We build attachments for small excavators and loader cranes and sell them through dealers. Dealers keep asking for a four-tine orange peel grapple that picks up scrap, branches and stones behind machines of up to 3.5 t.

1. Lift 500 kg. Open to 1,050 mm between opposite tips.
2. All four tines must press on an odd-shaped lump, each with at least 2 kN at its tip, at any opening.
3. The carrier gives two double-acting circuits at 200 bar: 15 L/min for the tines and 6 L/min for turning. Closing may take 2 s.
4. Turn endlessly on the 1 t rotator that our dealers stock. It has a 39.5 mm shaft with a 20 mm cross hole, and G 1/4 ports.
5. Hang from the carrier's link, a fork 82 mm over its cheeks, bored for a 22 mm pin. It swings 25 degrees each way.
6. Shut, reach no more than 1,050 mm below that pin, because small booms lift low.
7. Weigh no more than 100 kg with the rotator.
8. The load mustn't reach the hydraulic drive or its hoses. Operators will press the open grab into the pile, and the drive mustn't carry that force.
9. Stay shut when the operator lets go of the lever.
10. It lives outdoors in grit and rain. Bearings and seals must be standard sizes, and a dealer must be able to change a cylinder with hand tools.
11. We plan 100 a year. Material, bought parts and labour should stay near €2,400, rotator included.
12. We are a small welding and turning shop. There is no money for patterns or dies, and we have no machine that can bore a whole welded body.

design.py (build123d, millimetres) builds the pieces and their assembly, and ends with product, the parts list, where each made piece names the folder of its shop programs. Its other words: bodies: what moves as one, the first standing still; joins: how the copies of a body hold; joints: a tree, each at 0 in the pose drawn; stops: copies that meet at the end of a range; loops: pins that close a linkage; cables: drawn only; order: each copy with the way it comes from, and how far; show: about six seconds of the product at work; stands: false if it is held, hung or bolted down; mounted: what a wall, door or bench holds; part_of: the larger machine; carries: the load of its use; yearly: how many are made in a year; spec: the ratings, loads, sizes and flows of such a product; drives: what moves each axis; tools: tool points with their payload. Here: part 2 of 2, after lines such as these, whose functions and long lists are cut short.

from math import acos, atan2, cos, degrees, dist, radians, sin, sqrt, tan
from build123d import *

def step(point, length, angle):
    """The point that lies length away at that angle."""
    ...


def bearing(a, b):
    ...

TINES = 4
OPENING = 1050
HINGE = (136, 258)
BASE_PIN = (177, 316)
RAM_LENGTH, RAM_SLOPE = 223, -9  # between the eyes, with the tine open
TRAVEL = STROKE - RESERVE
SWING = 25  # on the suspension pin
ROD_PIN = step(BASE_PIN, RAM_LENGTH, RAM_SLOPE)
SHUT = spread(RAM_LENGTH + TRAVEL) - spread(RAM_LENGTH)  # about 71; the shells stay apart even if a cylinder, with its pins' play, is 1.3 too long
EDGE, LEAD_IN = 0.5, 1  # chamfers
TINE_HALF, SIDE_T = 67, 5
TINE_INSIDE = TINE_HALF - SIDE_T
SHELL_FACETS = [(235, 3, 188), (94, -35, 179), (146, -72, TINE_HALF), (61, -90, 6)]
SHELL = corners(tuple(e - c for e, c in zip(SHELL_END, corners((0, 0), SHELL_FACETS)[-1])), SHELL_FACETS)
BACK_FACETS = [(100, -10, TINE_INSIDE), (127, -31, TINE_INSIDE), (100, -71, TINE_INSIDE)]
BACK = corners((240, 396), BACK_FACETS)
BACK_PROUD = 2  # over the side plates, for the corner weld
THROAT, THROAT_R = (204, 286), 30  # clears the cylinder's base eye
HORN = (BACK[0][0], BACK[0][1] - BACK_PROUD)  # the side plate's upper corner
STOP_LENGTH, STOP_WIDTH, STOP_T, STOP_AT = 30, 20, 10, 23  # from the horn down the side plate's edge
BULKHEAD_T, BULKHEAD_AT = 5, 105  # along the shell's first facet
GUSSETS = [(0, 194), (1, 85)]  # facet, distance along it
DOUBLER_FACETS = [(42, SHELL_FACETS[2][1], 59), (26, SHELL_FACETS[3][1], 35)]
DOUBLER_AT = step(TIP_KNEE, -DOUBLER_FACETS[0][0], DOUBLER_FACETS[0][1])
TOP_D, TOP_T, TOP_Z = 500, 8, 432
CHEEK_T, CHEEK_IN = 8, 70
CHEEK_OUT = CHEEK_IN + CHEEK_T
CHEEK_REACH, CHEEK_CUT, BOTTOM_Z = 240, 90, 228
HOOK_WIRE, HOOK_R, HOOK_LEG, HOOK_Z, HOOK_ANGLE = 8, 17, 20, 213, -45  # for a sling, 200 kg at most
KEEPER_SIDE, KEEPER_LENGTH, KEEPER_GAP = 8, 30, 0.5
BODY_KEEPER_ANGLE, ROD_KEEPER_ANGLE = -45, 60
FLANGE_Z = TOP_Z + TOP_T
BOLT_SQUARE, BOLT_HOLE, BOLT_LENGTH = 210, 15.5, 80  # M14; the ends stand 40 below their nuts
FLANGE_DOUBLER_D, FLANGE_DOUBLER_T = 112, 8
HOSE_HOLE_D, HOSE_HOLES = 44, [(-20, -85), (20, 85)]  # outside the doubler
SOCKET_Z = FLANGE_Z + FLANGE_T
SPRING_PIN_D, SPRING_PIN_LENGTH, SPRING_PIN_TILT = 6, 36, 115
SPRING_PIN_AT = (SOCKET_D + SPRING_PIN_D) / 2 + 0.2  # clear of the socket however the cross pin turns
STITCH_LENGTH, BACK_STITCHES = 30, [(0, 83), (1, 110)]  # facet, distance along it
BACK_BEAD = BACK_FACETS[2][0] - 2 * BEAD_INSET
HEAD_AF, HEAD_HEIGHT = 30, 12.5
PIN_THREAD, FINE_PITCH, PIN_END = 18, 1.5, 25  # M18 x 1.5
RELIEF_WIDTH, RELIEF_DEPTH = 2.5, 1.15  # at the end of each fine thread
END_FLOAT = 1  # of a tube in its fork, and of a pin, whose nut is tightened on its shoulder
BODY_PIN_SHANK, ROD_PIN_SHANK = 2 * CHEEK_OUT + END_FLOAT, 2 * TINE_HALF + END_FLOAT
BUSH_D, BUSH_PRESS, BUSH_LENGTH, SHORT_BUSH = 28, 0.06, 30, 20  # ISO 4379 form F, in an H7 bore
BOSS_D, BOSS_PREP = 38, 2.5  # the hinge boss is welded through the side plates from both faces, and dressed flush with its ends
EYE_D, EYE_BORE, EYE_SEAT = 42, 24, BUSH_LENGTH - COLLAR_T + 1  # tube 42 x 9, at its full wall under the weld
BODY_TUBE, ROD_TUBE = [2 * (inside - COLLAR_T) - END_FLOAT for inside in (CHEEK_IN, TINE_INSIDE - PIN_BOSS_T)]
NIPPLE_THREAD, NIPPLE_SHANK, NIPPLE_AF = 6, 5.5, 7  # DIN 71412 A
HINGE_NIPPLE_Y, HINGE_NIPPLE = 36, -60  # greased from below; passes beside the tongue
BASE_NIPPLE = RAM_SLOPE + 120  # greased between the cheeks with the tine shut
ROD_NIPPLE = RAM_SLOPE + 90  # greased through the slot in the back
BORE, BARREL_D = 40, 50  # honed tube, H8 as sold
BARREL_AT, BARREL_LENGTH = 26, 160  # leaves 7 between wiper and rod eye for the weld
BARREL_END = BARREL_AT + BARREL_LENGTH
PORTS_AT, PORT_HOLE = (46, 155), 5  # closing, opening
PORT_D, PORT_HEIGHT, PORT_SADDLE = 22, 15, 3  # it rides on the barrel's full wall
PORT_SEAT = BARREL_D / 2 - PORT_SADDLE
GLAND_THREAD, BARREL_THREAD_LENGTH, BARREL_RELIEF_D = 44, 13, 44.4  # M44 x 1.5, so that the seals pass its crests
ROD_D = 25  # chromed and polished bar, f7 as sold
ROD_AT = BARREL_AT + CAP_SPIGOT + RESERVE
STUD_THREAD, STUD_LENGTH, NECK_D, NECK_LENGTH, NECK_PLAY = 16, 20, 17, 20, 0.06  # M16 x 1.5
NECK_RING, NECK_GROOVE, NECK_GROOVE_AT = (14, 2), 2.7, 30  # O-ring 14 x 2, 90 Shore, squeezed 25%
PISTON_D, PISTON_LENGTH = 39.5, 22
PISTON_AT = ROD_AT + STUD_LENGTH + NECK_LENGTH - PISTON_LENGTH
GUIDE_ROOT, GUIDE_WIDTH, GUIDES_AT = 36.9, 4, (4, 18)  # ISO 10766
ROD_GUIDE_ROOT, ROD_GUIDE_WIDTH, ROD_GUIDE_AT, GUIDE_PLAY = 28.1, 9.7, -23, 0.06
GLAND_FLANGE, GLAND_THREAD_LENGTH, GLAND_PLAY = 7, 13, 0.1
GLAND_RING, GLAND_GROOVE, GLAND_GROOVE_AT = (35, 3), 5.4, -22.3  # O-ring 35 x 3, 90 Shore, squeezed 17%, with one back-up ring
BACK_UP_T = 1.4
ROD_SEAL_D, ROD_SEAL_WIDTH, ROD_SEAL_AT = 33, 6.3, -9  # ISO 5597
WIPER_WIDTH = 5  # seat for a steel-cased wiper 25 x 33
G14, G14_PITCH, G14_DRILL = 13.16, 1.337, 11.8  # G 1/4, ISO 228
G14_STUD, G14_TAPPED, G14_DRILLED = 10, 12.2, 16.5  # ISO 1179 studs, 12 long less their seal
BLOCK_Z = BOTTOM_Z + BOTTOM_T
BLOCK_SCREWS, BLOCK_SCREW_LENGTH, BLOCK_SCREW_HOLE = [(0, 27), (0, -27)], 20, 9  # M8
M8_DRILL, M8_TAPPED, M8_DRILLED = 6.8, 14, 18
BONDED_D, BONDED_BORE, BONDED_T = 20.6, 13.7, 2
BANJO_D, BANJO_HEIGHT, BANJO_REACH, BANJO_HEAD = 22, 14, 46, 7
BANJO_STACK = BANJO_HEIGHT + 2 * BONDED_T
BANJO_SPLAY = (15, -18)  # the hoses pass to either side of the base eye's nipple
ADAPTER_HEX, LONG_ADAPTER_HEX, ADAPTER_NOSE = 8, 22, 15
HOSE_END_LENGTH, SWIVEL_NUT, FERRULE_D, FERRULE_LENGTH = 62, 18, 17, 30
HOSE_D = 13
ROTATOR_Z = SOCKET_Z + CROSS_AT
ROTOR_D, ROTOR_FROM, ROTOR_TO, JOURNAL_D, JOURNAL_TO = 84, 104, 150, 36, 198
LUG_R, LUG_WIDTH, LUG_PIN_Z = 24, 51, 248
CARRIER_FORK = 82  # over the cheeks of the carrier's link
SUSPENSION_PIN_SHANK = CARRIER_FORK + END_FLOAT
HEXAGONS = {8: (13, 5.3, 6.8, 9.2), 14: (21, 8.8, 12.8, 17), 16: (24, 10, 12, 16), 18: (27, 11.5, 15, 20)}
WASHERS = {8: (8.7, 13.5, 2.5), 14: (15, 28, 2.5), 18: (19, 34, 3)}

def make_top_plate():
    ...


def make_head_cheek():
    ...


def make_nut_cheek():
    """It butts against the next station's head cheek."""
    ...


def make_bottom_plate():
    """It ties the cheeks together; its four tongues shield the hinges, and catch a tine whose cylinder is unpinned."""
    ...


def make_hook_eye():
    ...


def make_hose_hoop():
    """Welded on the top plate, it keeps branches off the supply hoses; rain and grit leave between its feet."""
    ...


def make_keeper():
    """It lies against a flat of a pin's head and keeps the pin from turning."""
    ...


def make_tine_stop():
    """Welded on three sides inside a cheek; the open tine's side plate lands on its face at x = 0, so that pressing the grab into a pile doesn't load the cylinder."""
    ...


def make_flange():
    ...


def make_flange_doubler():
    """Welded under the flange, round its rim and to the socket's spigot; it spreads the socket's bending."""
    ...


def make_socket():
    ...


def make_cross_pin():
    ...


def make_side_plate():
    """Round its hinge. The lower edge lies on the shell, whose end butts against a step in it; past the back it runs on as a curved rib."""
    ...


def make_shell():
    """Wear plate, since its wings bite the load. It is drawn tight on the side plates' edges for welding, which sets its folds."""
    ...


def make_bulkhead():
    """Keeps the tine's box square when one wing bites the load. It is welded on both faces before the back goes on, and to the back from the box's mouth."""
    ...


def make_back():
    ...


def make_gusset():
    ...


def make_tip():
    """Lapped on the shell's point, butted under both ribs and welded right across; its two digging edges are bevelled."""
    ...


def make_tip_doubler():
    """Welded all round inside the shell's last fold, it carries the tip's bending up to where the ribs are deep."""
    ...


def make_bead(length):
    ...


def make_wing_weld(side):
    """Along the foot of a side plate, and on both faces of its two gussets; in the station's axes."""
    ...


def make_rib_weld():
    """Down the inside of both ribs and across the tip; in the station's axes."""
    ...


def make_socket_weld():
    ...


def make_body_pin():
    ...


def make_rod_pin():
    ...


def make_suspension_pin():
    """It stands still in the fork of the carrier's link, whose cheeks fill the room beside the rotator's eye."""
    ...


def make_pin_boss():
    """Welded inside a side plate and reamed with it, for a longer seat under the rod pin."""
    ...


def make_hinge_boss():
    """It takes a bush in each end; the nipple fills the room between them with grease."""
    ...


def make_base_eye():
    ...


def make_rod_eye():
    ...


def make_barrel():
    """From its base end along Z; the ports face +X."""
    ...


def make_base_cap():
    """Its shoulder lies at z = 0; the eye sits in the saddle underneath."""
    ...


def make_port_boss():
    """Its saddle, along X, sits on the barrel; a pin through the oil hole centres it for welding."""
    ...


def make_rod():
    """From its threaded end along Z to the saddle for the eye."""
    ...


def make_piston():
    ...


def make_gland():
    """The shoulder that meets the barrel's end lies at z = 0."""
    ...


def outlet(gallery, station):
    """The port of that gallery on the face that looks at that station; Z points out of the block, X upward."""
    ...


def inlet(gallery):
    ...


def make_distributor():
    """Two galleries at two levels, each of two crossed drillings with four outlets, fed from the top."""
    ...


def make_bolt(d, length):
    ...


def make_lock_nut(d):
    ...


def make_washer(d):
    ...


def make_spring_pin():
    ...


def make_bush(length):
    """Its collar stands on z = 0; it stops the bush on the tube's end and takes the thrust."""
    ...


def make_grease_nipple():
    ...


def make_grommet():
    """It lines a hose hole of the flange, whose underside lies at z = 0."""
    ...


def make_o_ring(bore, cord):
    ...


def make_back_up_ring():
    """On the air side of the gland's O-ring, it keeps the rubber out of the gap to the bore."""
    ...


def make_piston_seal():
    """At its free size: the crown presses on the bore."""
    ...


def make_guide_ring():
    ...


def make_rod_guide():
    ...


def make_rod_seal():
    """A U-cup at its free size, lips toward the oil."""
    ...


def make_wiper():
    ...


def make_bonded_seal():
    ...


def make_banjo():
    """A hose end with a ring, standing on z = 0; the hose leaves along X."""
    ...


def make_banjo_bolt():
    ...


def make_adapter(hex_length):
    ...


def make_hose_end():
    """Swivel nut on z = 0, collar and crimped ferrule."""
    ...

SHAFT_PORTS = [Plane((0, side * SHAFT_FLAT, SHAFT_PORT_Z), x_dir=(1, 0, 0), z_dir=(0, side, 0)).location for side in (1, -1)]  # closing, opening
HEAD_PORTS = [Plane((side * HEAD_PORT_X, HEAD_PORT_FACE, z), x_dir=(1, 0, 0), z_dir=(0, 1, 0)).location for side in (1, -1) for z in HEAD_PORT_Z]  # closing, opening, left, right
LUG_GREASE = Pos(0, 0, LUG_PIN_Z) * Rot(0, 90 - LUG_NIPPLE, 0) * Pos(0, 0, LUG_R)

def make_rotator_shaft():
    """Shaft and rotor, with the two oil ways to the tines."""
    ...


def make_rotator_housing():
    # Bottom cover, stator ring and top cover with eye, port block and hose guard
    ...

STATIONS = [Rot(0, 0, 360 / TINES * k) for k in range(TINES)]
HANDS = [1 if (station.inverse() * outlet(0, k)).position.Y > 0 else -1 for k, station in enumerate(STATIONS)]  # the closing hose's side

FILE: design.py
BLOCK = Pos(0, 0, BLOCK_Z)
ROTATOR = Pos(0, 0, ROTATOR_Z)
BOLTS = [Pos(x * BOLT_SQUARE / 2, y * BOLT_SQUARE / 2) for x, y in ((1, 1), (-1, 1), (-1, -1), (1, -1))]
SUSPENSION = (0, ROTATOR_Z + LUG_PIN_Z)
PINS = [(HINGE, CHEEK_OUT, BODY_KEEPER_ANGLE), (BASE_PIN, CHEEK_OUT, BODY_KEEPER_ANGLE), (ROD_PIN, TINE_HALF, ROD_KEEPER_ANGLE)]
TUBES = [(HINGE, BODY_TUBE), (BASE_PIN, BODY_TUBE), (ROD_PIN, ROD_TUBE)]


def around(*places):
    """These places at every station."""
    return [station * place for station in STATIONS for place in places]


def nutward(point, y, angle=0):
    """On a pin's line at y, Z toward the nut, X at that angle above the level."""
    return Pos(point[0], y, point[1]) * Rot(90, 0, 0) * Rot(0, 0, angle)


def headward(point, y, angle=0):
    return nutward(point, y, angle) * Rot(180, 0, 0)


def sloping(point, slope):
    return Pos(point[0], 0, point[1]) * Rot(0, -slope, 0)


def on_facet(start, slope, along, y, side):
    """On a facet, at the foot of an upright plate: X across the facet toward that side, Y off it."""
    return sloping(start, slope) * Plane((along, y, 0), x_dir=(0, side, 0), z_dir=(side, 0, 0)).location


def on_ram(at):
    """On the cylinder's axis, Z toward the rod eye, X toward the ports."""
    return sloping(BASE_PIN, RAM_SLOPE) * Plane((at, 0, 0), x_dir=(0, 0, 1), z_dir=(1, 0, 0)).location


def on_port(port, height, splay=0):
    """Over a cylinder's port, Z outward, X back toward the body and splayed toward +Y."""
    return sloping(BASE_PIN, RAM_SLOPE) * Pos(PORTS_AT[port], 0, height) * Rot(0, 0, 180 - splay)


CROSS_PIN = nutward((0, ROTATOR_Z), 0, SPRING_PIN_TILT)
GUSSET_PLACES = [on_facet(SHELL[facet], SHELL_FACETS[facet][1], along, side * TINE_HALF, side) for side in (1, -1) for facet, along in GUSSETS]
KEEPER_PLACES = [headward(*pin) * Pos((HEAD_AF + KEEPER_SIDE) / 2 + KEEPER_GAP, 0, 0) for pin in PINS]
STITCH_PLACES = [*[keeper * Pos(KEEPER_SIDE / 2, 0, 0) * Rot(90, 0, 0) for keeper in KEEPER_PLACES],
                 *[Pos(0, 0, -BACK_PROUD) * on_facet(BACK[facet], BACK_FACETS[facet][1], along, side * TINE_INSIDE, side) for side in (1, -1) for facet, along in BACK_STITCHES]]
BACK_BEAD_PLACES = [on_facet(BACK[3], BACK_FACETS[2][1], -BACK_BEAD / 2, side * TINE_INSIDE, -side) for side in (1, -1)]
STOP_PLACES = [nutward(step(HORN, STOP_AT, bearing(HORN, THROAT)), y, bearing(HORN, THROAT) - 90) for y in (CHEEK_IN, STOP_T - CHEEK_IN)]
NIPPLE_SEATS = [nutward(pin, -y, angle) * Pos(d / 2, 0, 0) * Rot(0, 90, 0)
                for pin, y, angle, d in ((HINGE, HINGE_NIPPLE_Y, HINGE_NIPPLE, BOSS_D), (BASE_PIN, 0, BASE_NIPPLE, EYE_D), (ROD_PIN, 0, ROD_NIPPLE, EYE_D))]
NUT_SEATS = [*around(*[nutward(point, -y - END_FLOAT) for point, y, _ in PINS]), nutward(SUSPENSION, -CARRIER_FORK / 2 - END_FLOAT)]
# Four to a station: closing and opening on the distributor, closing and opening on the cylinder.
BANJO_SEATS = [seat for k, station in enumerate(STATIONS)
               for seat in (*[BLOCK * outlet(g, k) for g in (0, 1)], *[station * on_port(g, PORT_SEAT + PORT_HEIGHT, HANDS[k] * BANJO_SPLAY[g]) for g in (0, 1)])]
INLET_SEATS = [BLOCK * inlet(g) for g in (0, 1)]
SHAFT_SEATS = [ROTATOR * port for port in SHAFT_PORTS]
HEAD_SEATS = [ROTATOR * port for port in HEAD_PORTS]
SEALED = Pos(0, 0, BONDED_T)
HOSE_ENDS = [seat * SEALED * Pos(0, 0, length + ADAPTER_NOSE - G14_STUD) for seats, length in ((INLET_SEATS, ADAPTER_HEX), (SHAFT_SEATS, LONG_ADAPTER_HEX)) for seat in seats]

if __name__ == "__main__":
    def copies(piece, places):
        return [place * piece for place in places]

    assembly = Compound(children=[
        Pos(0, 0, TOP_Z) * make_top_plate(),  # Top plate-1
        *copies(make_head_cheek(), around(nutward(HINGE, CHEEK_OUT))),  # Head cheek
        *copies(make_nut_cheek(), around(nutward(HINGE, -CHEEK_IN))),  # Nut cheek
        BLOCK * make_bottom_plate(),  # Bottom plate-1
        Pos(0, 0, HOOK_Z) * Rot(0, 0, HOOK_ANGLE) * make_hook_eye(),  # Hook eye-1
        Pos(0, 0, FLANGE_Z) * make_hose_hoop(),  # Hose hoop-1
        *copies(make_keeper(), around(*KEEPER_PLACES)),  # Keeper
        *copies(make_tine_stop(), around(*STOP_PLACES)),  # Tine stop
        Pos(0, 0, FLANGE_Z) * make_flange(),  # Flange-1
        Pos(0, 0, FLANGE_Z - FLANGE_DOUBLER_T) * make_flange_doubler(),  # Flange doubler-1
        Pos(0, 0, SOCKET_Z) * make_socket(),  # Socket-1
        *copies(make_grommet(), [Pos(x, y, FLANGE_Z) for x, y in HOSE_HOLES]),  # Grommet
        *copies(make_bolt(14, BOLT_LENGTH), [bolt * Pos(0, 0, SOCKET_Z + WASHERS[14][2]) for bolt in BOLTS]),  # Flange bolt
        *copies(make_washer(14), [bolt * Pos(0, 0, z) for z in (SOCKET_Z, TOP_Z - WASHERS[14][2]) for bolt in BOLTS]),  # Flange washer
        *copies(make_lock_nut(14), [bolt * Pos(0, 0, TOP_Z - WASHERS[14][2]) * Rot(180, 0, 0) for bolt in BOLTS]),  # Flange nut
        *copies(make_shell(), around(sloping(SHELL[0], SHELL_FACETS[0][1]))),  # Shell
        *copies(make_side_plate(), around(nutward(HINGE, TINE_HALF), nutward(HINGE, -TINE_INSIDE))),  # Side plate
        *copies(make_back(), around(sloping(BACK[0], BACK_FACETS[0][1]))),  # Back
        *copies(make_bulkhead(), around(on_facet(SHELL[0], SHELL_FACETS[0][1], BULKHEAD_AT, 0, 1))),  # Bulkhead
        *copies(make_gusset(), around(*GUSSET_PLACES)),  # Gusset
        *copies(make_tip(), around(Plane.YZ.offset(OPENING / 2).location)),  # Tip
        *copies(make_tip_doubler(), around(sloping(DOUBLER_AT, DOUBLER_FACETS[0][1]))),  # Tip doubler
        *copies(make_hinge_boss(), around(nutward(HINGE, 0, HINGE_NIPPLE))),  # Hinge boss
        *copies(make_wing_weld(1), STATIONS),  # Head-side weld
        *copies(make_wing_weld(-1), STATIONS),  # Nut-side weld
        *copies(make_rib_weld(), STATIONS),  # Rib weld
        *copies(make_bead(BACK_BEAD), around(*BACK_BEAD_PLACES)),  # Back weld
        *copies(make_bead(STITCH_LENGTH), around(*STITCH_PLACES)),  # Stitch weld
        *copies(make_bead(TOP_Z - BOTTOM_Z), around(Pos(CHEEK_OUT, CHEEK_OUT, (TOP_Z + BOTTOM_Z) / 2))),  # Corner weld
        Pos(0, 0, SOCKET_Z) * make_socket_weld(),  # Socket weld-1
        *copies(make_pin_boss(), around(nutward(ROD_PIN, TINE_INSIDE), headward(ROD_PIN, -TINE_INSIDE))),  # Pin boss
        *copies(make_bush(BUSH_LENGTH), around(*[end for pin, length in TUBES for end in (headward(pin, length / 2), nutward(pin, -length / 2))])),  # Bush
        *copies(make_body_pin(), around(*[headward(*pin) * Rot(0, 0, 30) for pin in PINS[:2]])),  # Body pin
        *copies(make_rod_pin(), around(headward(*PINS[2]) * Rot(0, 0, 30))),  # Rod pin
        *copies(make_washer(PIN_THREAD), NUT_SEATS),  # Pin washer
        *copies(make_lock_nut(PIN_THREAD), [seat * Pos(0, 0, WASHERS[PIN_THREAD][2]) for seat in NUT_SEATS]),  # Pin nut
        *copies(make_barrel(), around(on_ram(BARREL_AT))),  # Barrel
        *copies(make_base_cap(), around(on_ram(BARREL_AT))),  # Base cap
        *copies(make_port_boss(), around(on_port(0, PORT_SEAT), on_port(1, PORT_SEAT))),  # Port boss
        *copies(make_base_eye(), around(nutward(BASE_PIN, 0, BASE_NIPPLE))),  # Base eye
        *copies(make_rod_eye(), around(nutward(ROD_PIN, 0, ROD_NIPPLE))),  # Rod eye
        *copies(make_grease_nipple(), [*around(*NIPPLE_SEATS), ROTATOR * LUG_GREASE]),  # Grease nipple
        *copies(make_rod(), around(on_ram(ROD_AT))),  # Rod
        *copies(make_piston(), around(on_ram(PISTON_AT))),  # Piston
        *copies(make_lock_nut(STUD_THREAD), around(on_ram(PISTON_AT) * Rot(180, 0, 0))),  # Piston nut
        *copies(make_o_ring(*NECK_RING), around(on_ram(ROD_AT + NECK_GROOVE_AT))),  # Piston O-ring
        *copies(make_piston_seal(), around(on_ram(PISTON_AT + PISTON_LENGTH / 2))),  # Piston seal
        *copies(make_guide_ring(), around(*[on_ram(PISTON_AT + at) for at in GUIDES_AT])),  # Guide ring
        *copies(make_gland(), around(on_ram(BARREL_END))),  # Gland
        *copies(make_o_ring(*GLAND_RING), around(on_ram(BARREL_END + GLAND_GROOVE_AT - BACK_UP_T / 2))),  # Gland O-ring
        *copies(make_back_up_ring(), around(on_ram(BARREL_END + GLAND_GROOVE_AT + GLAND_GROOVE / 2 - BACK_UP_T))),  # Back-up ring
        *copies(make_rod_guide(), around(on_ram(BARREL_END + ROD_GUIDE_AT))),  # Rod guide
        *copies(make_rod_seal(), around(on_ram(BARREL_END + ROD_SEAL_AT))),  # Rod seal
        *copies(make_wiper(), around(on_ram(BARREL_END + GLAND_FLANGE - WIPER_WIDTH))),  # Wiper
        BLOCK * make_distributor(),  # Distributor-1
        *copies(make_bolt(8, BLOCK_SCREW_LENGTH), [Pos(x, y, BOTTOM_Z - WASHERS[8][2]) * Rot(180, 0, 0) for x, y in BLOCK_SCREWS]),  # Distributor screw
        *copies(make_washer(8), [Pos(x, y, BOTTOM_Z - WASHERS[8][2]) for x, y in BLOCK_SCREWS]),  # Lock washer
        *copies(make_banjo(), [seat * SEALED for seat in BANJO_SEATS]),  # Banjo
        *copies(make_banjo_bolt(), [seat * Pos(0, 0, BANJO_STACK) for seat in BANJO_SEATS]),  # Banjo bolt
        *copies(make_bonded_seal(), [seat * Pos(0, 0, z) for seat in BANJO_SEATS for z in (0, BANJO_STACK - BONDED_T)]),  # Banjo washer
        *copies(make_bonded_seal(), INLET_SEATS + HEAD_SEATS + SHAFT_SEATS),  # Adapter washer
        *copies(make_adapter(ADAPTER_HEX), [seat * SEALED for seat in INLET_SEATS]),  # Adapter
        *copies(make_adapter(ADAPTER_HEX), [seat * SEALED for seat in HEAD_SEATS]),  # Supply adapter
        *copies(make_adapter(LONG_ADAPTER_HEX), [seat * SEALED for seat in SHAFT_SEATS]),  # Long adapter
        *copies(make_hose_end(), HOSE_ENDS),  # Hose end
        ROTATOR * make_rotator_shaft(),  # Rotator shaft-1
        ROTATOR * make_rotator_housing(),  # Rotator housing-1
        CROSS_PIN * make_cross_pin(),  # Cross pin-1
        *copies(make_spring_pin(), [CROSS_PIN * Pos(0, 0, side * SPRING_PIN_AT) * Rot(0, 90, 0) for side in (1, -1)]),  # Spring pin
        *copies(make_bush(SHORT_BUSH), [headward(SUSPENSION, LUG_WIDTH / 2), nutward(SUSPENSION, -LUG_WIDTH / 2)]),  # Rotator bush
        headward(SUSPENSION, CARRIER_FORK / 2) * make_suspension_pin(),  # Suspension pin-1
    ])


# ---- The product
BLUE = "#0b45c4 paint"
S355, S235 = "structural steel S355", "mild steel S235"
UP, DOWN = [0, 0, 1], [0, 0, -1]
PAYLOAD, PRESSURE, RAM_PUSH = 500, 200, 25000  # kg, bar, N
ROTATOR_NAME = "hydraulic rotator 1 t, vane motor, endless, 350 Nm at 250 bar, shaft 39.5"


def thread(male, d, pitch, start, end, place=Location()):
    """A thread along the Z of that place."""
    return {"male": male, "d": d, "pitch": pitch, "from": spot(place, z=start), "to": spot(place, z=end)}


def spot(place, x=0, y=0, z=0):
    return [round(v, 4) for v in (place * Pos(x, y, z)).position]


def way(place, x=0, y=0, z=0):
    return [round(v, 6) for v in (place * Pos(x, y, z)).position - place.position]


def fitting(name, *threads):
    return {"bought": name, "material": "free-cutting steel 11SMnPb30", "finish": "zinc steel", "threads": list(threads)}


def numbered(name, count, station=0):
    """The copies at one station, of a piece that has count at each."""
    return [f"{name}-{station * count + i + 1}" for i in range(count)]


def put(copies, direction, travel):
    return {"put": [copies] if isinstance(copies, str) else copies, "from": direction, "travel": travel}


def laid(beads):
    """Weld metal runs into its place molten."""
    return {"put": list(beads), "in_place": "poured"}


def group(name, first, *steps):
    return {"group": name, "steps": [{"put": [first]}, *steps]}


def banjo_steps(n):
    out = way(BANJO_SEATS[n], z=1)
    under, over = numbered("Banjo washer", 2, n)
    return [put(under, out, 20), put(f"Banjo-{n + 1}", out, 30), put(over, out, 20), put(f"Banjo bolt-{n + 1}", out, 40)]


def adapter_steps(n, name, seat):
    return [put(f"Adapter washer-{n}", way(seat, z=1), 30), put(name, way(seat, z=1), 30)]


pieces = {name: {"folder": name.lower().replace(" ", "_"), "material": material, "finish": finish} for names, material, finish in [
    (["Top plate", "Head cheek", "Nut cheek", "Tine stop", "Flange", "Flange doubler", "Socket", "Side plate", "Back", "Gusset", "Tip doubler", "Hinge boss", "Pin boss", "Hook eye", "Hose hoop"], S355, BLUE),
    (["Bottom plate", "Keeper"], S235, BLUE),
    (["Shell", "Tip"], "wear steel 450 HB", BLUE),
    (["Barrel", "Base cap", "Port boss", "Base eye", "Rod eye"], S355, "black paint"),
    (["Body pin", "Rod pin", "Suspension pin"], "alloy steel 42CrMo4", "blackened steel"),  # from quenched and tempered bar
    (["Distributor"], S355, "zinc steel"),
    (["Cross pin"], "steel C45", "zinc steel"),
    (["Rod"], "steel C45", "chrome"),
    (["Piston"], "steel C45", "steel"),
    (["Gland"], "ductile iron", "blackened steel"),
    (["Bulkhead"], S355, BLUE),
] for name in names}
for name, shank in (("Body pin", BODY_PIN_SHANK), ("Rod pin", ROD_PIN_SHANK), ("Suspension pin", SUSPENSION_PIN_SHANK)):
    pieces[name]["threads"] = [thread(True, PIN_THREAD, FINE_PITCH, -shank - RELIEF_WIDTH, -shank - PIN_END)]
pieces["Rod"]["threads"] = [thread(True, STUD_THREAD, FINE_PITCH, 0, STUD_LENGTH - RELIEF_WIDTH)]
pieces["Gland"]["threads"] = [thread(True, GLAND_THREAD, FINE_PITCH, -GLAND_THREAD_LENGTH, -RELIEF_WIDTH)]
pieces["Barrel"]["threads"] = [thread(False, GLAND_THREAD, FINE_PITCH, BARREL_LENGTH, BARREL_LENGTH - BARREL_THREAD_LENGTH)]
pieces["Port boss"]["threads"] = [thread(False, G14, G14_PITCH, PORT_HEIGHT, PORT_SADDLE)]
for name, at, outside, bore in (("Hinge boss", HINGE_NIPPLE_Y, BOSS_D, BUSH_D), ("Base eye", 0, EYE_D, EYE_BORE), ("Rod eye", 0, EYE_D, EYE_BORE)):
    pieces[name]["threads"] = [thread(False, NIPPLE_THREAD, 1, outside / 2, bore / 2, Pos(0, 0, at) * Rot(0, 90, 0))]
pieces["Distributor"]["threads"] = [
    *[thread(False, G14, G14_PITCH, 0, -G14_TAPPED, port) for g in (0, 1) for port in (inlet(g), *[outlet(g, k) for k in range(TINES)])],
    *[thread(False, 8, 1.25, 0, M8_TAPPED, Pos(x, y)) for x, y in BLOCK_SCREWS]]
ADAPTER_STUD = thread(True, G14, G14_PITCH, -BONDED_T, -BONDED_T - G14_STUD)
ADAPTER_CONE = thread(True, G14, G14_PITCH, ADAPTER_HEX, ADAPTER_HEX + ADAPTER_NOSE)  # hose ends seal on a 60 degree cone, drawn flat
pieces |= {f"{name} weld": {"bought": "MAG filler wire ISO 14341-A G3Si1, laid as a fillet", "material": S355, "finish": BLUE}
           for name in ("Head-side", "Nut-side", "Rib", "Back", "Stitch", "Corner", "Socket")}
pieces |= {
    "Flange bolt": {"bought": f"ISO4017 M14x{BOLT_LENGTH}"},
    "Flange washer": {"bought": "ISO7089 M14"},
    "Flange nut": {"bought": "ISO7040 M14"},
    "Pin washer": {"bought": "plain washer DIN 125 for M18, 300 HV", "material": "steel C45", "finish": "zinc steel"},
    "Pin nut": {"bought": "nylon-insert lock nut DIN 982 M18 x 1.5", "material": "bolt steel 23MnB4", "finish": "zinc steel",
                "threads": [thread(False, PIN_THREAD, FINE_PITCH, 0, HEXAGONS[PIN_THREAD][2])]},  # 50 Nm
    "Piston nut": {"bought": "all-metal lock nut DIN 980 V M16 x 1.5, class 10", "material": "bolt steel 23MnB4", "finish": "zinc steel",
                   "threads": [thread(False, STUD_THREAD, FINE_PITCH, 0, HEXAGONS[STUD_THREAD][2])]},  # 110 Nm: 32 kN of preload against the oil's 21 kN on the piston
    "Bush": {"bought": f"flanged bronze bush ISO 4379 F 22 x 28 x {BUSH_LENGTH}", "material": "phosphor bronze", "finish": "bronze"},
    "Rotator bush": {"bought": f"flanged bronze bush ISO 4379 F 22 x 28 x {SHORT_BUSH}", "material": "phosphor bronze", "finish": "bronze"},
    "Distributor screw": {"bought": f"ISO4017 M8x{BLOCK_SCREW_LENGTH}"},
    "Lock washer": {"bought": "wedge lock washer DIN 25201 for M8", "material": "spring steel", "finish": "zinc steel"},
    "Grommet": {"bought": "open rubber grommet, bore 38, for a 44 hole in 10 mm plate", "material": "rubber CR", "finish": "black rubber"},
    "Spring pin": {"bought": "slotted spring pin ISO 8752 6 x 36", "material": "spring steel", "finish": "zinc steel"},
    "Grease nipple": fitting("grease nipple DIN 71412 A M6", thread(True, NIPPLE_THREAD, 1, 0, -NIPPLE_SHANK)),
    "Piston O-ring": {"bought": "ORING 14x2", "material": "rubber NBR"},
    "Gland O-ring": {"bought": "ORING 35x3", "material": "rubber NBR"},
    "Back-up ring": {"bought": "endless back-up ring 35 x 40 x 1.4, hard polyurethane, 400 bar", "material": "TPU", "finish": "#d98a1f plastic"},
    "Piston seal": {"bought": "double-acting piston seal 40 x 29 x 4.2, polyurethane, 400 bar", "material": "TPU", "finish": "#d98a1f plastic"},
    "Guide ring": {"bought": "split guide ring 40 x 36.9 x 3.9, acetal", "material": "acetal (POM)", "finish": "black plastic", "flexible": True},
    "Rod guide": {"bought": "split guide ring 25 x 28.1 x 9.6, acetal", "material": "acetal (POM)", "finish": "black plastic", "flexible": True},
    "Rod seal": {"bought": "U-cup rod seal 25 x 33 x 5.7, polyurethane, 400 bar", "material": "TPU", "finish": "#d98a1f plastic"},
    "Wiper": {"bought": "wiper lip seal 25 x 33 x 5/7, NBR", "material": "rubber NBR", "finish": "black rubber"},  # its steel case makes the press fit; drawn as one with the lip
    "Banjo washer": fitting("bonded seal washer G1/4, steel and NBR"),  # bonded seals are drawn without their rubber lip
    "Adapter washer": fitting("bonded seal washer G1/4, steel and NBR"),
    "Banjo": fitting("crimped high-pressure banjo hose end G1/4 for DN6, 400 bar"),
    "Banjo bolt": fitting("hollow high-pressure banjo bolt G1/4, 400 bar", thread(True, G14, G14_PITCH, BONDED_T - BANJO_STACK, -BANJO_STACK - G14_STUD)),
    "Adapter": fitting("hydraulic adapter G1/4 to G1/4, 400 bar", ADAPTER_STUD, ADAPTER_CONE),
    "Supply adapter": fitting("hydraulic adapter G1/4 with a cone for the carrier's hose, 400 bar", ADAPTER_STUD),
    "Long adapter": fitting("long hydraulic adapter G1/4 to G1/4, 400 bar", ADAPTER_STUD, thread(True, G14, G14_PITCH, LONG_ADAPTER_HEX, LONG_ADAPTER_HEX + ADAPTER_NOSE)),
    "Hose end": fitting("crimped hose end with swivel nut G1/4 for DN6, 400 bar", thread(False, G14, G14_PITCH, 0, G14_STUD)),
    "Rotator housing": {"bought": ROTATOR_NAME, "material": "ductile iron", "finish": "black paint", "grams": 7500,
                        "threads": [*[thread(False, G14, G14_PITCH, 0, -G14_TAPPED, port) for port in HEAD_PORTS], thread(False, NIPPLE_THREAD, 1, 0, BUSH_D / 2 - LUG_R, LUG_GREASE)]},
    "Rotator shaft": {"bought": ROTATOR_NAME, "material": "alloy steel 42CrMo4", "finish": "steel", "grams": 2500,
                      "threads": [thread(False, G14, G14_PITCH, 0, -G14_TAPPED, port) for port in SHAFT_PORTS]},
}

TOP_WASHER, TOP_NUT, TOP_NIPPLE = [f"{name}-{TINES * len(PINS) + 1}" for name in ("Pin washer", "Pin nut", "Grease nipple")]
bodies = {
    "carrier": ["Suspension pin-1", TOP_WASHER, TOP_NUT],
    "rotator": ["Rotator housing-1", *numbered("Rotator bush", 2), TOP_NIPPLE, *numbered("Supply adapter", 4), *numbered("Adapter washer", 6)[2:]],
    "body": ["Top plate-1", "Bottom plate-1", "Hook eye-1", "Hose hoop-1", "Flange-1", "Flange doubler-1", "Socket-1", "Socket weld-1", "Rotator shaft-1", "Cross pin-1", "Distributor-1", *numbered("Adapter washer", 2, 3),
             *[copy for name, count in (("Head cheek", 4), ("Nut cheek", 4), ("Flange bolt", 4), ("Flange washer", 8), ("Flange nut", 4), ("Spring pin", 2), ("Distributor screw", 2),
                                        ("Lock washer", 2), ("Grommet", 2), ("Adapter", 2), ("Adapter washer", 2), ("Long adapter", 2), ("Hose end", 4)) for copy in numbered(name, count)]],
}
joins = [["Hook eye-1", "Bottom plate-1", "weld"], ["Hose hoop-1", "Top plate-1", "weld"], ["Socket-1", "Flange-1", "weld"], ["Flange doubler-1", "Flange-1", "weld"], ["Socket-1", "Flange doubler-1", "weld"],  # all welds are MAG
         ["Socket weld-1", "Flange-1", "weld"],
         *[[pin, "Cross pin-1", "press"] for pin in numbered("Spring pin", 2)], *[[bush, "Rotator housing-1", "press"] for bush in numbered("Rotator bush", 2)]]
joints = [
    # The grab hangs plumb by its weight; the carrier's link, which isn't drawn, ends this swing and gives a second one across it
    {"name": "swing", "type": "hinge", "on": "carrier", "moves": "rotator", "at": spot(sloping(SUSPENSION, 0)), "axis": [0, 1, 0], "range": [-SWING, SWING], "holds_by": "load"},
    {"name": "rotate", "type": "hinge", "on": "rotator", "moves": "body", "at": spot(ROTATOR, z=ROTOR_FROM), "axis": UP},
]
drives = [{"joint": "rotate", "by": ["Rotator housing-1", "Rotator shaft-1"], "rated": 280, "peak": 350, "speed": 240}]  # at 200 bar, and at the 250 that its own circuit may be set to
loops, stops, cables, body_steps, body_seams, station_steps = [], [], [], [], [], []

# Oil, from two double-acting valves of the carrier at 200 bar, ends on the four adapters of the rotator's head. There are no electrics.
#   Rotation, 6 L/min: supply adapters 3 and 4, straight to the vane motor.
#   Closing, 15 L/min: supply adapter 1, shaft, outlet hose, lower gallery, four inner hoses, the cylinders' base ports.
#   Opening, 15 L/min: supply adapter 2, shaft, outlet hose, upper gallery, four inner hoses, the cylinders' gland ports.
# The carrier's valves hold the load and limit the pressure; the grab has none of its own, so nobody may stand under it.
# Centred, they trap the oil of all four cylinders together: one tine gives way only as far as the load lets the others advance.
# Hoses are compact two-wire braid, DN6, 400 bar, for bends down to a radius of 40; a blocked return raises the opening side to 330 bar.
# With the tines shut, a spanner reaches the distributor's fittings over the base eyes, and an outlet hose draws out through its grommet.
OUTLET_ROUTES = [
    [(-15, 151, 526), (-57, 165, 519), (-96, 142, 513), (-122, 105, 508), (-142, 64, 503), (-151, 19, 499), (-142, -26, 495), (-116, -63, 489), (-77, -85, 479), (-36, -90, 459), (-6, -73, 430), (11, -36, 408)],
    [(25, -151, 525), (73, -151, 513), (113, -120, 506), (148, -82, 504), (176, -40, 501), (190, 10, 501), (178, 59, 501), (142, 95, 498), (93, 107, 488), (46, 100, 470), (14, 78, 437), (-7, 39, 412)],
]
# Free lengths of 250 and 345 take up the cylinder's swing without a bend tighter than the hose allows.
INNER_ARCHES = [[(37, 21, 357), (64, 29, 397), (114, 30, 401)], [(58, 23, 380), (114, 37, 418)]]  # closing, opening
PAST_PORT = (76, 39, 19)  # where the opening hose passes the closing port: over, beside and along the cylinder
for g in (0, 1):
    top, foot = HOSE_ENDS[2 + g], HOSE_ENDS[g]
    cables.append({"d": HOSE_D, "finish": "black rubber", "through": [
        ["body", spot(top, z=HOSE_END_LENGTH), way(top, z=1)], *[["body", list(point)] for point in OUTLET_ROUTES[g]], ["body", spot(foot, z=HOSE_END_LENGTH), DOWN]]})

for k, station in enumerate(STATIONS):
    n = k + 1
    tine, barrel, rod = f"tine {n}", f"barrel {n}", f"rod {n}"
    sides, gussets, keepers, nipples = numbered("Side plate", 2, k), numbered("Gusset", 4, k), numbered("Keeper", 3, k), numbered("Grease nipple", 3, k)
    tubes, bushes, ports = [f"Hinge boss-{n}", f"Base eye-{n}", f"Rod eye-{n}"], [numbered("Bush", 2, 3 * k + i) for i in range(3)], numbered("Port boss", 2, k)
    pins, washers, nuts = [*numbered("Body pin", 2, k), f"Rod pin-{n}"], numbered("Pin washer", 3, k), numbered("Pin nut", 3, k)
    blocks, bosses = numbered("Tine stop", 2, k), numbered("Pin boss", 2, k)
    stitches = numbered("Stitch weld", len(STITCH_PLACES), k)
    body_beads = {f"Corner weld-{n}": f"Head cheek-{n}", **dict(zip(stitches, keepers[:2]))}
    tine_beads = {**{f"{name} weld-{n}": f"Shell-{n}" for name in ("Head-side", "Nut-side", "Rib")}, stitches[2]: keepers[2],
                  **{bead: f"Back-{n}" for bead in stitches[3:] + numbered("Back weld", 2, k)}}
    block_banjos, ram_banjos = [numbered("Banjo", 2, half) + numbered("Banjo bolt", 2, half) + numbered("Banjo washer", 4, half) for half in (2 * k, 2 * k + 1)]
    ram = station * on_ram(0)
    outward, heads, tails = way(station, x=1), way(station, y=1), way(station, y=-1)
    along, back, above = way(ram, z=1), way(ram, z=-1), way(ram, x=1)

    bodies["body"] += [*body_beads] + blocks + keepers[:2] + pins[:2] + washers[:2] + nuts[:2] + block_banjos
    bodies[tine] = [f"Shell-{n}", f"Back-{n}", f"Bulkhead-{n}", f"Tip-{n}", f"Tip doubler-{n}", *sides, *bosses, *gussets, *tine_beads, tubes[0], *bushes[0], nipples[0], keepers[2], pins[2], washers[2], nuts[2]]
    bodies[barrel] = [f"Barrel-{n}", f"Base cap-{n}", f"Gland-{n}", f"Gland O-ring-{n}", f"Back-up ring-{n}", f"Rod guide-{n}", f"Rod seal-{n}", f"Wiper-{n}", tubes[1], *bushes[1], nipples[1], *ports, *ram_banjos]
    bodies[rod] = [f"Rod-{n}", f"Piston-{n}", f"Piston nut-{n}", f"Piston O-ring-{n}", f"Piston seal-{n}", *numbered("Guide ring", 2, k), tubes[2], *bushes[2], nipples[2]]

    welds = [(f"{hand} cheek-{n}", plate) for hand in ("Head", "Nut") for plate in ("Top plate-1", "Bottom plate-1")]
    welds += [(f"Nut cheek-{n % TINES + 1}", f"Head cheek-{n}"), *zip(keepers, (f"Head cheek-{n}", f"Head cheek-{n}", sides[0]))]
    welds += [(side, f"{name}-{n}") for side in sides for name in ("Shell", "Back", "Hinge boss", "Tip")] + [(f"{name}-{n}", f"Shell-{n}") for name in ("Tip", "Tip doubler", "Hinge boss")]
    welds += [(f"Bulkhead-{n}", other) for other in (f"Shell-{n}", f"Back-{n}", *sides)]
    welds += [*zip(blocks, (f"Head cheek-{n}", f"Nut cheek-{n}")), *zip(bosses, sides)]
    welds += [(gusset, other) for i, gusset in enumerate(gussets) for other in (f"Shell-{n}", sides[i // 2])]
    welds += [(f"Base cap-{n}", f"Barrel-{n}"), (tubes[1], f"Base cap-{n}"), (tubes[2], f"Rod-{n}"), *[(port, f"Barrel-{n}") for port in ports]]
    joins += [[*pair, "weld"] for pair in [*welds, *body_beads.items(), *tine_beads.items()]]
    joins += [[bush, tube, "press"] for tube, pair in zip(tubes, bushes) for bush in pair] + [[f"Wiper-{n}", f"Gland-{n}", "press"]]

    joints += [
        {"name": tine, "type": "hinge", "on": "body", "moves": tine, "at": spot(station * sloping(HINGE, 0)), "axis": heads, "range": [0, SHUT],
         "holds_by": [f"Piston seal-{n}", f"Barrel-{n}"]},  # not its friction, but the oil between this seal and the carrier's shut valve holds the tine
        {"name": f"cylinder {n}", "type": "hinge", "on": "body", "moves": barrel, "at": spot(ram), "axis": heads},
        {"name": f"ram {n}", "type": "slide", "on": barrel, "moves": rod, "at": spot(ram, z=BARREL_END), "axis": along, "range": [0, TRAVEL]},
    ]
    loops.append({"between": [rod, tine], "at": spot(ram, z=RAM_LENGTH), "axis": heads})
    stops += [{"joint": f"ram {n}", "at": 0, "between": [sides[0], blocks[0]]}, {"joint": f"ram {n}", "at": TRAVEL, "between": [f"Piston-{n}", f"Gland-{n}"]}]
    drives.append({"joint": f"ram {n}", "by": [f"Barrel-{n}", f"Piston-{n}"], "rated": RAM_PUSH, "peak": RAM_PUSH, "speed": 50})

    for g, side in enumerate((HANDS[k], -HANDS[k])):
        start, end = [BANJO_SEATS[4 * k + g + i] * Pos(BANJO_REACH, 0, BANJO_STACK / 2) for i in (0, 2)]
        passing = [[barrel, spot(ram, PAST_PORT[0], -side * PAST_PORT[1], PAST_PORT[2])]] if g else []
        cables.append({"d": HOSE_D, "finish": "black rubber", "through": [
            ["body", spot(start), UP], *[["body", spot(station, r, side * y, z)] for r, y, z in INNER_ARCHES[g]], *passing, [barrel, spot(end), way(end, x=-1)]]})

    body_steps += [put(f"Head cheek-{n}", DOWN, 220), put(blocks[0], tails, 20), put(f"Nut cheek-{n}", DOWN, 220), put(blocks[1], heads, 20), put(keepers[:2], heads, 20)]
    body_seams += body_beads
    bushing = [[put(pair[0], heads, 40), put(pair[1], tails, 40), put(nipple, way(station * seat, z=1), 30)] for pair, nipple, seat in zip(bushes, nipples, NIPPLE_SEATS)]
    locking = [[put(washer, tails, 35), put(nut, tails, 30)] for washer, nut in zip(washers, nuts)]
    station_steps += [
        group(f"tine weldment {n}", f"Shell-{n}", put(f"Tip doubler-{n}", way(station, x=-1), 400), put(sides, way(station * sloping(SHELL[0], SHELL_FACETS[0][1]), z=1), 400),
              put(bosses, UP, 120), put(tubes[0], heads, 150), put(f"Bulkhead-{n}", UP, 160), put(f"Back-{n}", UP, 200), put(keepers[2], heads, 130), put(gussets[:2], heads, 130), put(gussets[2:], tails, 130), put(f"Tip-{n}", outward, 40),
              laid(tine_beads), *bushing[0]),
        group(f"barrel weldment {n}", f"Barrel-{n}", put(ports, above, 20), put(f"Base cap-{n}", back, 20), put(tubes[1], back, 20), *bushing[1]),
        group(f"gland {n}", f"Gland-{n}", put(f"Rod guide-{n}", back, 30), put(f"Rod seal-{n}", along, 30), put(f"Wiper-{n}", along, 20),
              put(f"Back-up ring-{n}", back, 30), put(f"Gland O-ring-{n}", back, 30)),
        group(f"piston {n}", f"Piston-{n}", put(f"Piston seal-{n}", back, 30), put(f"Guide ring-{2 * n - 1}", back, 20), put(f"Guide ring-{2 * n}", along, 20)),
        group(f"piston rod {n}", f"Rod-{n}", put(tubes[2], along, 20), *bushing[2],
              put(f"@gland {n}", back, 190), put(f"Piston O-ring-{n}", back, 50), put(f"@piston {n}", back, 60), put(f"Piston nut-{n}", back, 30)),
        group(f"cylinder {n}", f"@barrel weldment {n}", put(f"@piston rod {n}", along, 180)),
        put(f"@cylinder {n}", along, 160), put(pins[1], heads, 520), *locking[1], *banjo_steps(4 * k + 2), *banjo_steps(4 * k + 3),
        put(f"@tine weldment {n}", along, 340),
        {"put": pins[:1], "path": [way(station, y=BODY_PIN_SHANK + PIN_END + EDGE), way(station, z=60), way(station, y=340)]}, *locking[0],
        put(pins[2], heads, 180), *locking[2],
    ]

# Each weldment is reamed and painted before its bushes, nipples and grommets go in; each cylinder is proved at 300 bar, and at 394 on its rod side, before it is pinned.
order = [
    group("body weldment", "Top plate-1", *body_steps, put("Bottom plate-1", DOWN, 40), put("Hook eye-1", DOWN, 30), put("Hose hoop-1", UP, 30), laid(body_seams)),
    {"put": ["@body weldment"]},
    group("distributor", "Distributor-1", *[s for k in range(TINES) for g in (0, 1) for s in banjo_steps(4 * k + g)],
          *[s for g in (0, 1) for s in adapter_steps(g + 1, f"Adapter-{g + 1}", INLET_SEATS[g])], put(numbered("Hose end", 2), UP, 30)),
    put("@distributor", UP, 220), put(numbered("Lock washer", 2), DOWN, 50), put(numbered("Distributor screw", 2), DOWN, 60),
    *station_steps,
    group("flange", "Flange-1", put("Socket-1", UP, 20), put("Flange doubler-1", DOWN, 20), laid(["Socket weld-1"]), put(numbered("Grommet", 2), DOWN, 20)),
    put("@flange", UP, 30), put(numbered("Flange washer", 4), UP, 20), put(numbered("Flange bolt", 4), UP, 100),
    put(numbered("Flange washer", 4, 1), DOWN, 70), put(numbered("Flange nut", 4), DOWN, 70),
    {"group": "rotator", "steps": [{"put": ["Rotator housing-1", "Rotator shaft-1"]},
                                   put("Rotator bush-1", [0, 1, 0], 30), put("Rotator bush-2", [0, -1, 0], 30), put(TOP_NIPPLE, way(LUG_GREASE, z=1), 30),
                                   *[s for i, seat in enumerate(HEAD_SEATS) for s in adapter_steps(i + 3, f"Supply adapter-{i + 1}", seat)],
                                   *[s for i, seat in enumerate(SHAFT_SEATS) for s in adapter_steps(i + 7, f"Long adapter-{i + 1}", seat)]]},
    put("@rotator", UP, 70), {"put": ["Cross pin-1"], "path": [[0, -130, 0], [0, 0, 300]]},  # down inside the hoop, beside the rotator
    {"put": numbered("Spring pin", 2), "path": [way(CROSS_PIN, x=40), [-120, 0, 0], [0, 0, 300]]},
    put("Suspension pin-1", [0, 1, 0], 110), put(TOP_WASHER, [0, -1, 0], 35), put(TOP_NUT, [0, -1, 0], 30),
    *[{"put": [f"Hose end-{i + 3}"], "path": [way(seat, z=30), [100, 0, 0], [0, 0, 300]]} for i, seat in enumerate(SHAFT_SEATS)],
]

passages = []
for g, chamber in enumerate(PORTS_AT):
    passages.append((spot(HEAD_SEATS[g], z=ADAPTER_NOSE), spot(HOSE_ENDS[2 + g], z=HOSE_END_LENGTH - FERRULE_LENGTH)))
    for k, station in enumerate(STATIONS):
        on_block, on_barrel = [spot(BANJO_SEATS[4 * k + g + i], BANJO_REACH - FERRULE_LENGTH / 2, 0, BANJO_STACK / 2) for i in (0, 2)]
        passages += [(spot(HOSE_ENDS[g], z=HOSE_END_LENGTH - FERRULE_LENGTH), on_block), (on_barrel, spot(station * on_ram(chamber - 10 * g), x=(BORE + ROD_D) / 4))]
flows = [{"of": "hydraulic oil", "bar": PRESSURE, "in": start, "out": end} for start, end in passages]


def grip(angle):
    return {f"tine {k + 1}": angle for k in range(TINES)}


product = {
    "name": "Hydraulic orange peel grapple, four tines, 1050 mm",
    "yearly": 100,
    "pieces": pieces, "bodies": bodies, "joins": joins, "joints": joints, "loops": loops, "stops": stops, "drives": drives, "cables": cables, "order": order,
    "tools": [{"on": f"Tip-{k + 1}", "at": spot(station, OPENING / 2), "payload_kg": PAYLOAD / TINES} for k, station in enumerate(STATIONS)],  # one load of 500 kg, shared by the tips
    "show": [{"move": grip(SHUT), "seconds": 1.8}, {"move": {"rotate": 180, "swing": 8}, "seconds": 1.4}, {"move": {"swing": 0}, "seconds": 0.5},
             {"move": grip(0), "seconds": 1.8}, {"move": {"rotate": 0}, "seconds": 1}],
    "stands": False, "mounted": ["Suspension pin-1"], "part_of": "excavator or loader crane",
    "carries": [{"on": numbered("Shell", TINES), "newtons": round(9.81 * PAYLOAD)}],  # the load lies in the shut shells
    "spec": {
        "grams": 100000,
        "flows": flows,
        "loads": [{"in": "Barrel-1", "bar": PRESSURE}, {"on": "Tip-1", "newtons": 3400, "way": [0.55, 0, 0.83]}],  # a stalled tine; the opposite one bears the same
        "work": [{"drive": "ram 1", "by": "fluid", "out": "tine 1", "travel": SHUT, "newtons": 1100000, "rated": RAM_PUSH}],  # at the shortest lever, after the friction of seals and greased bushes
        "mates": [["Rotator housing-1", "G1/4"]],
    },
}
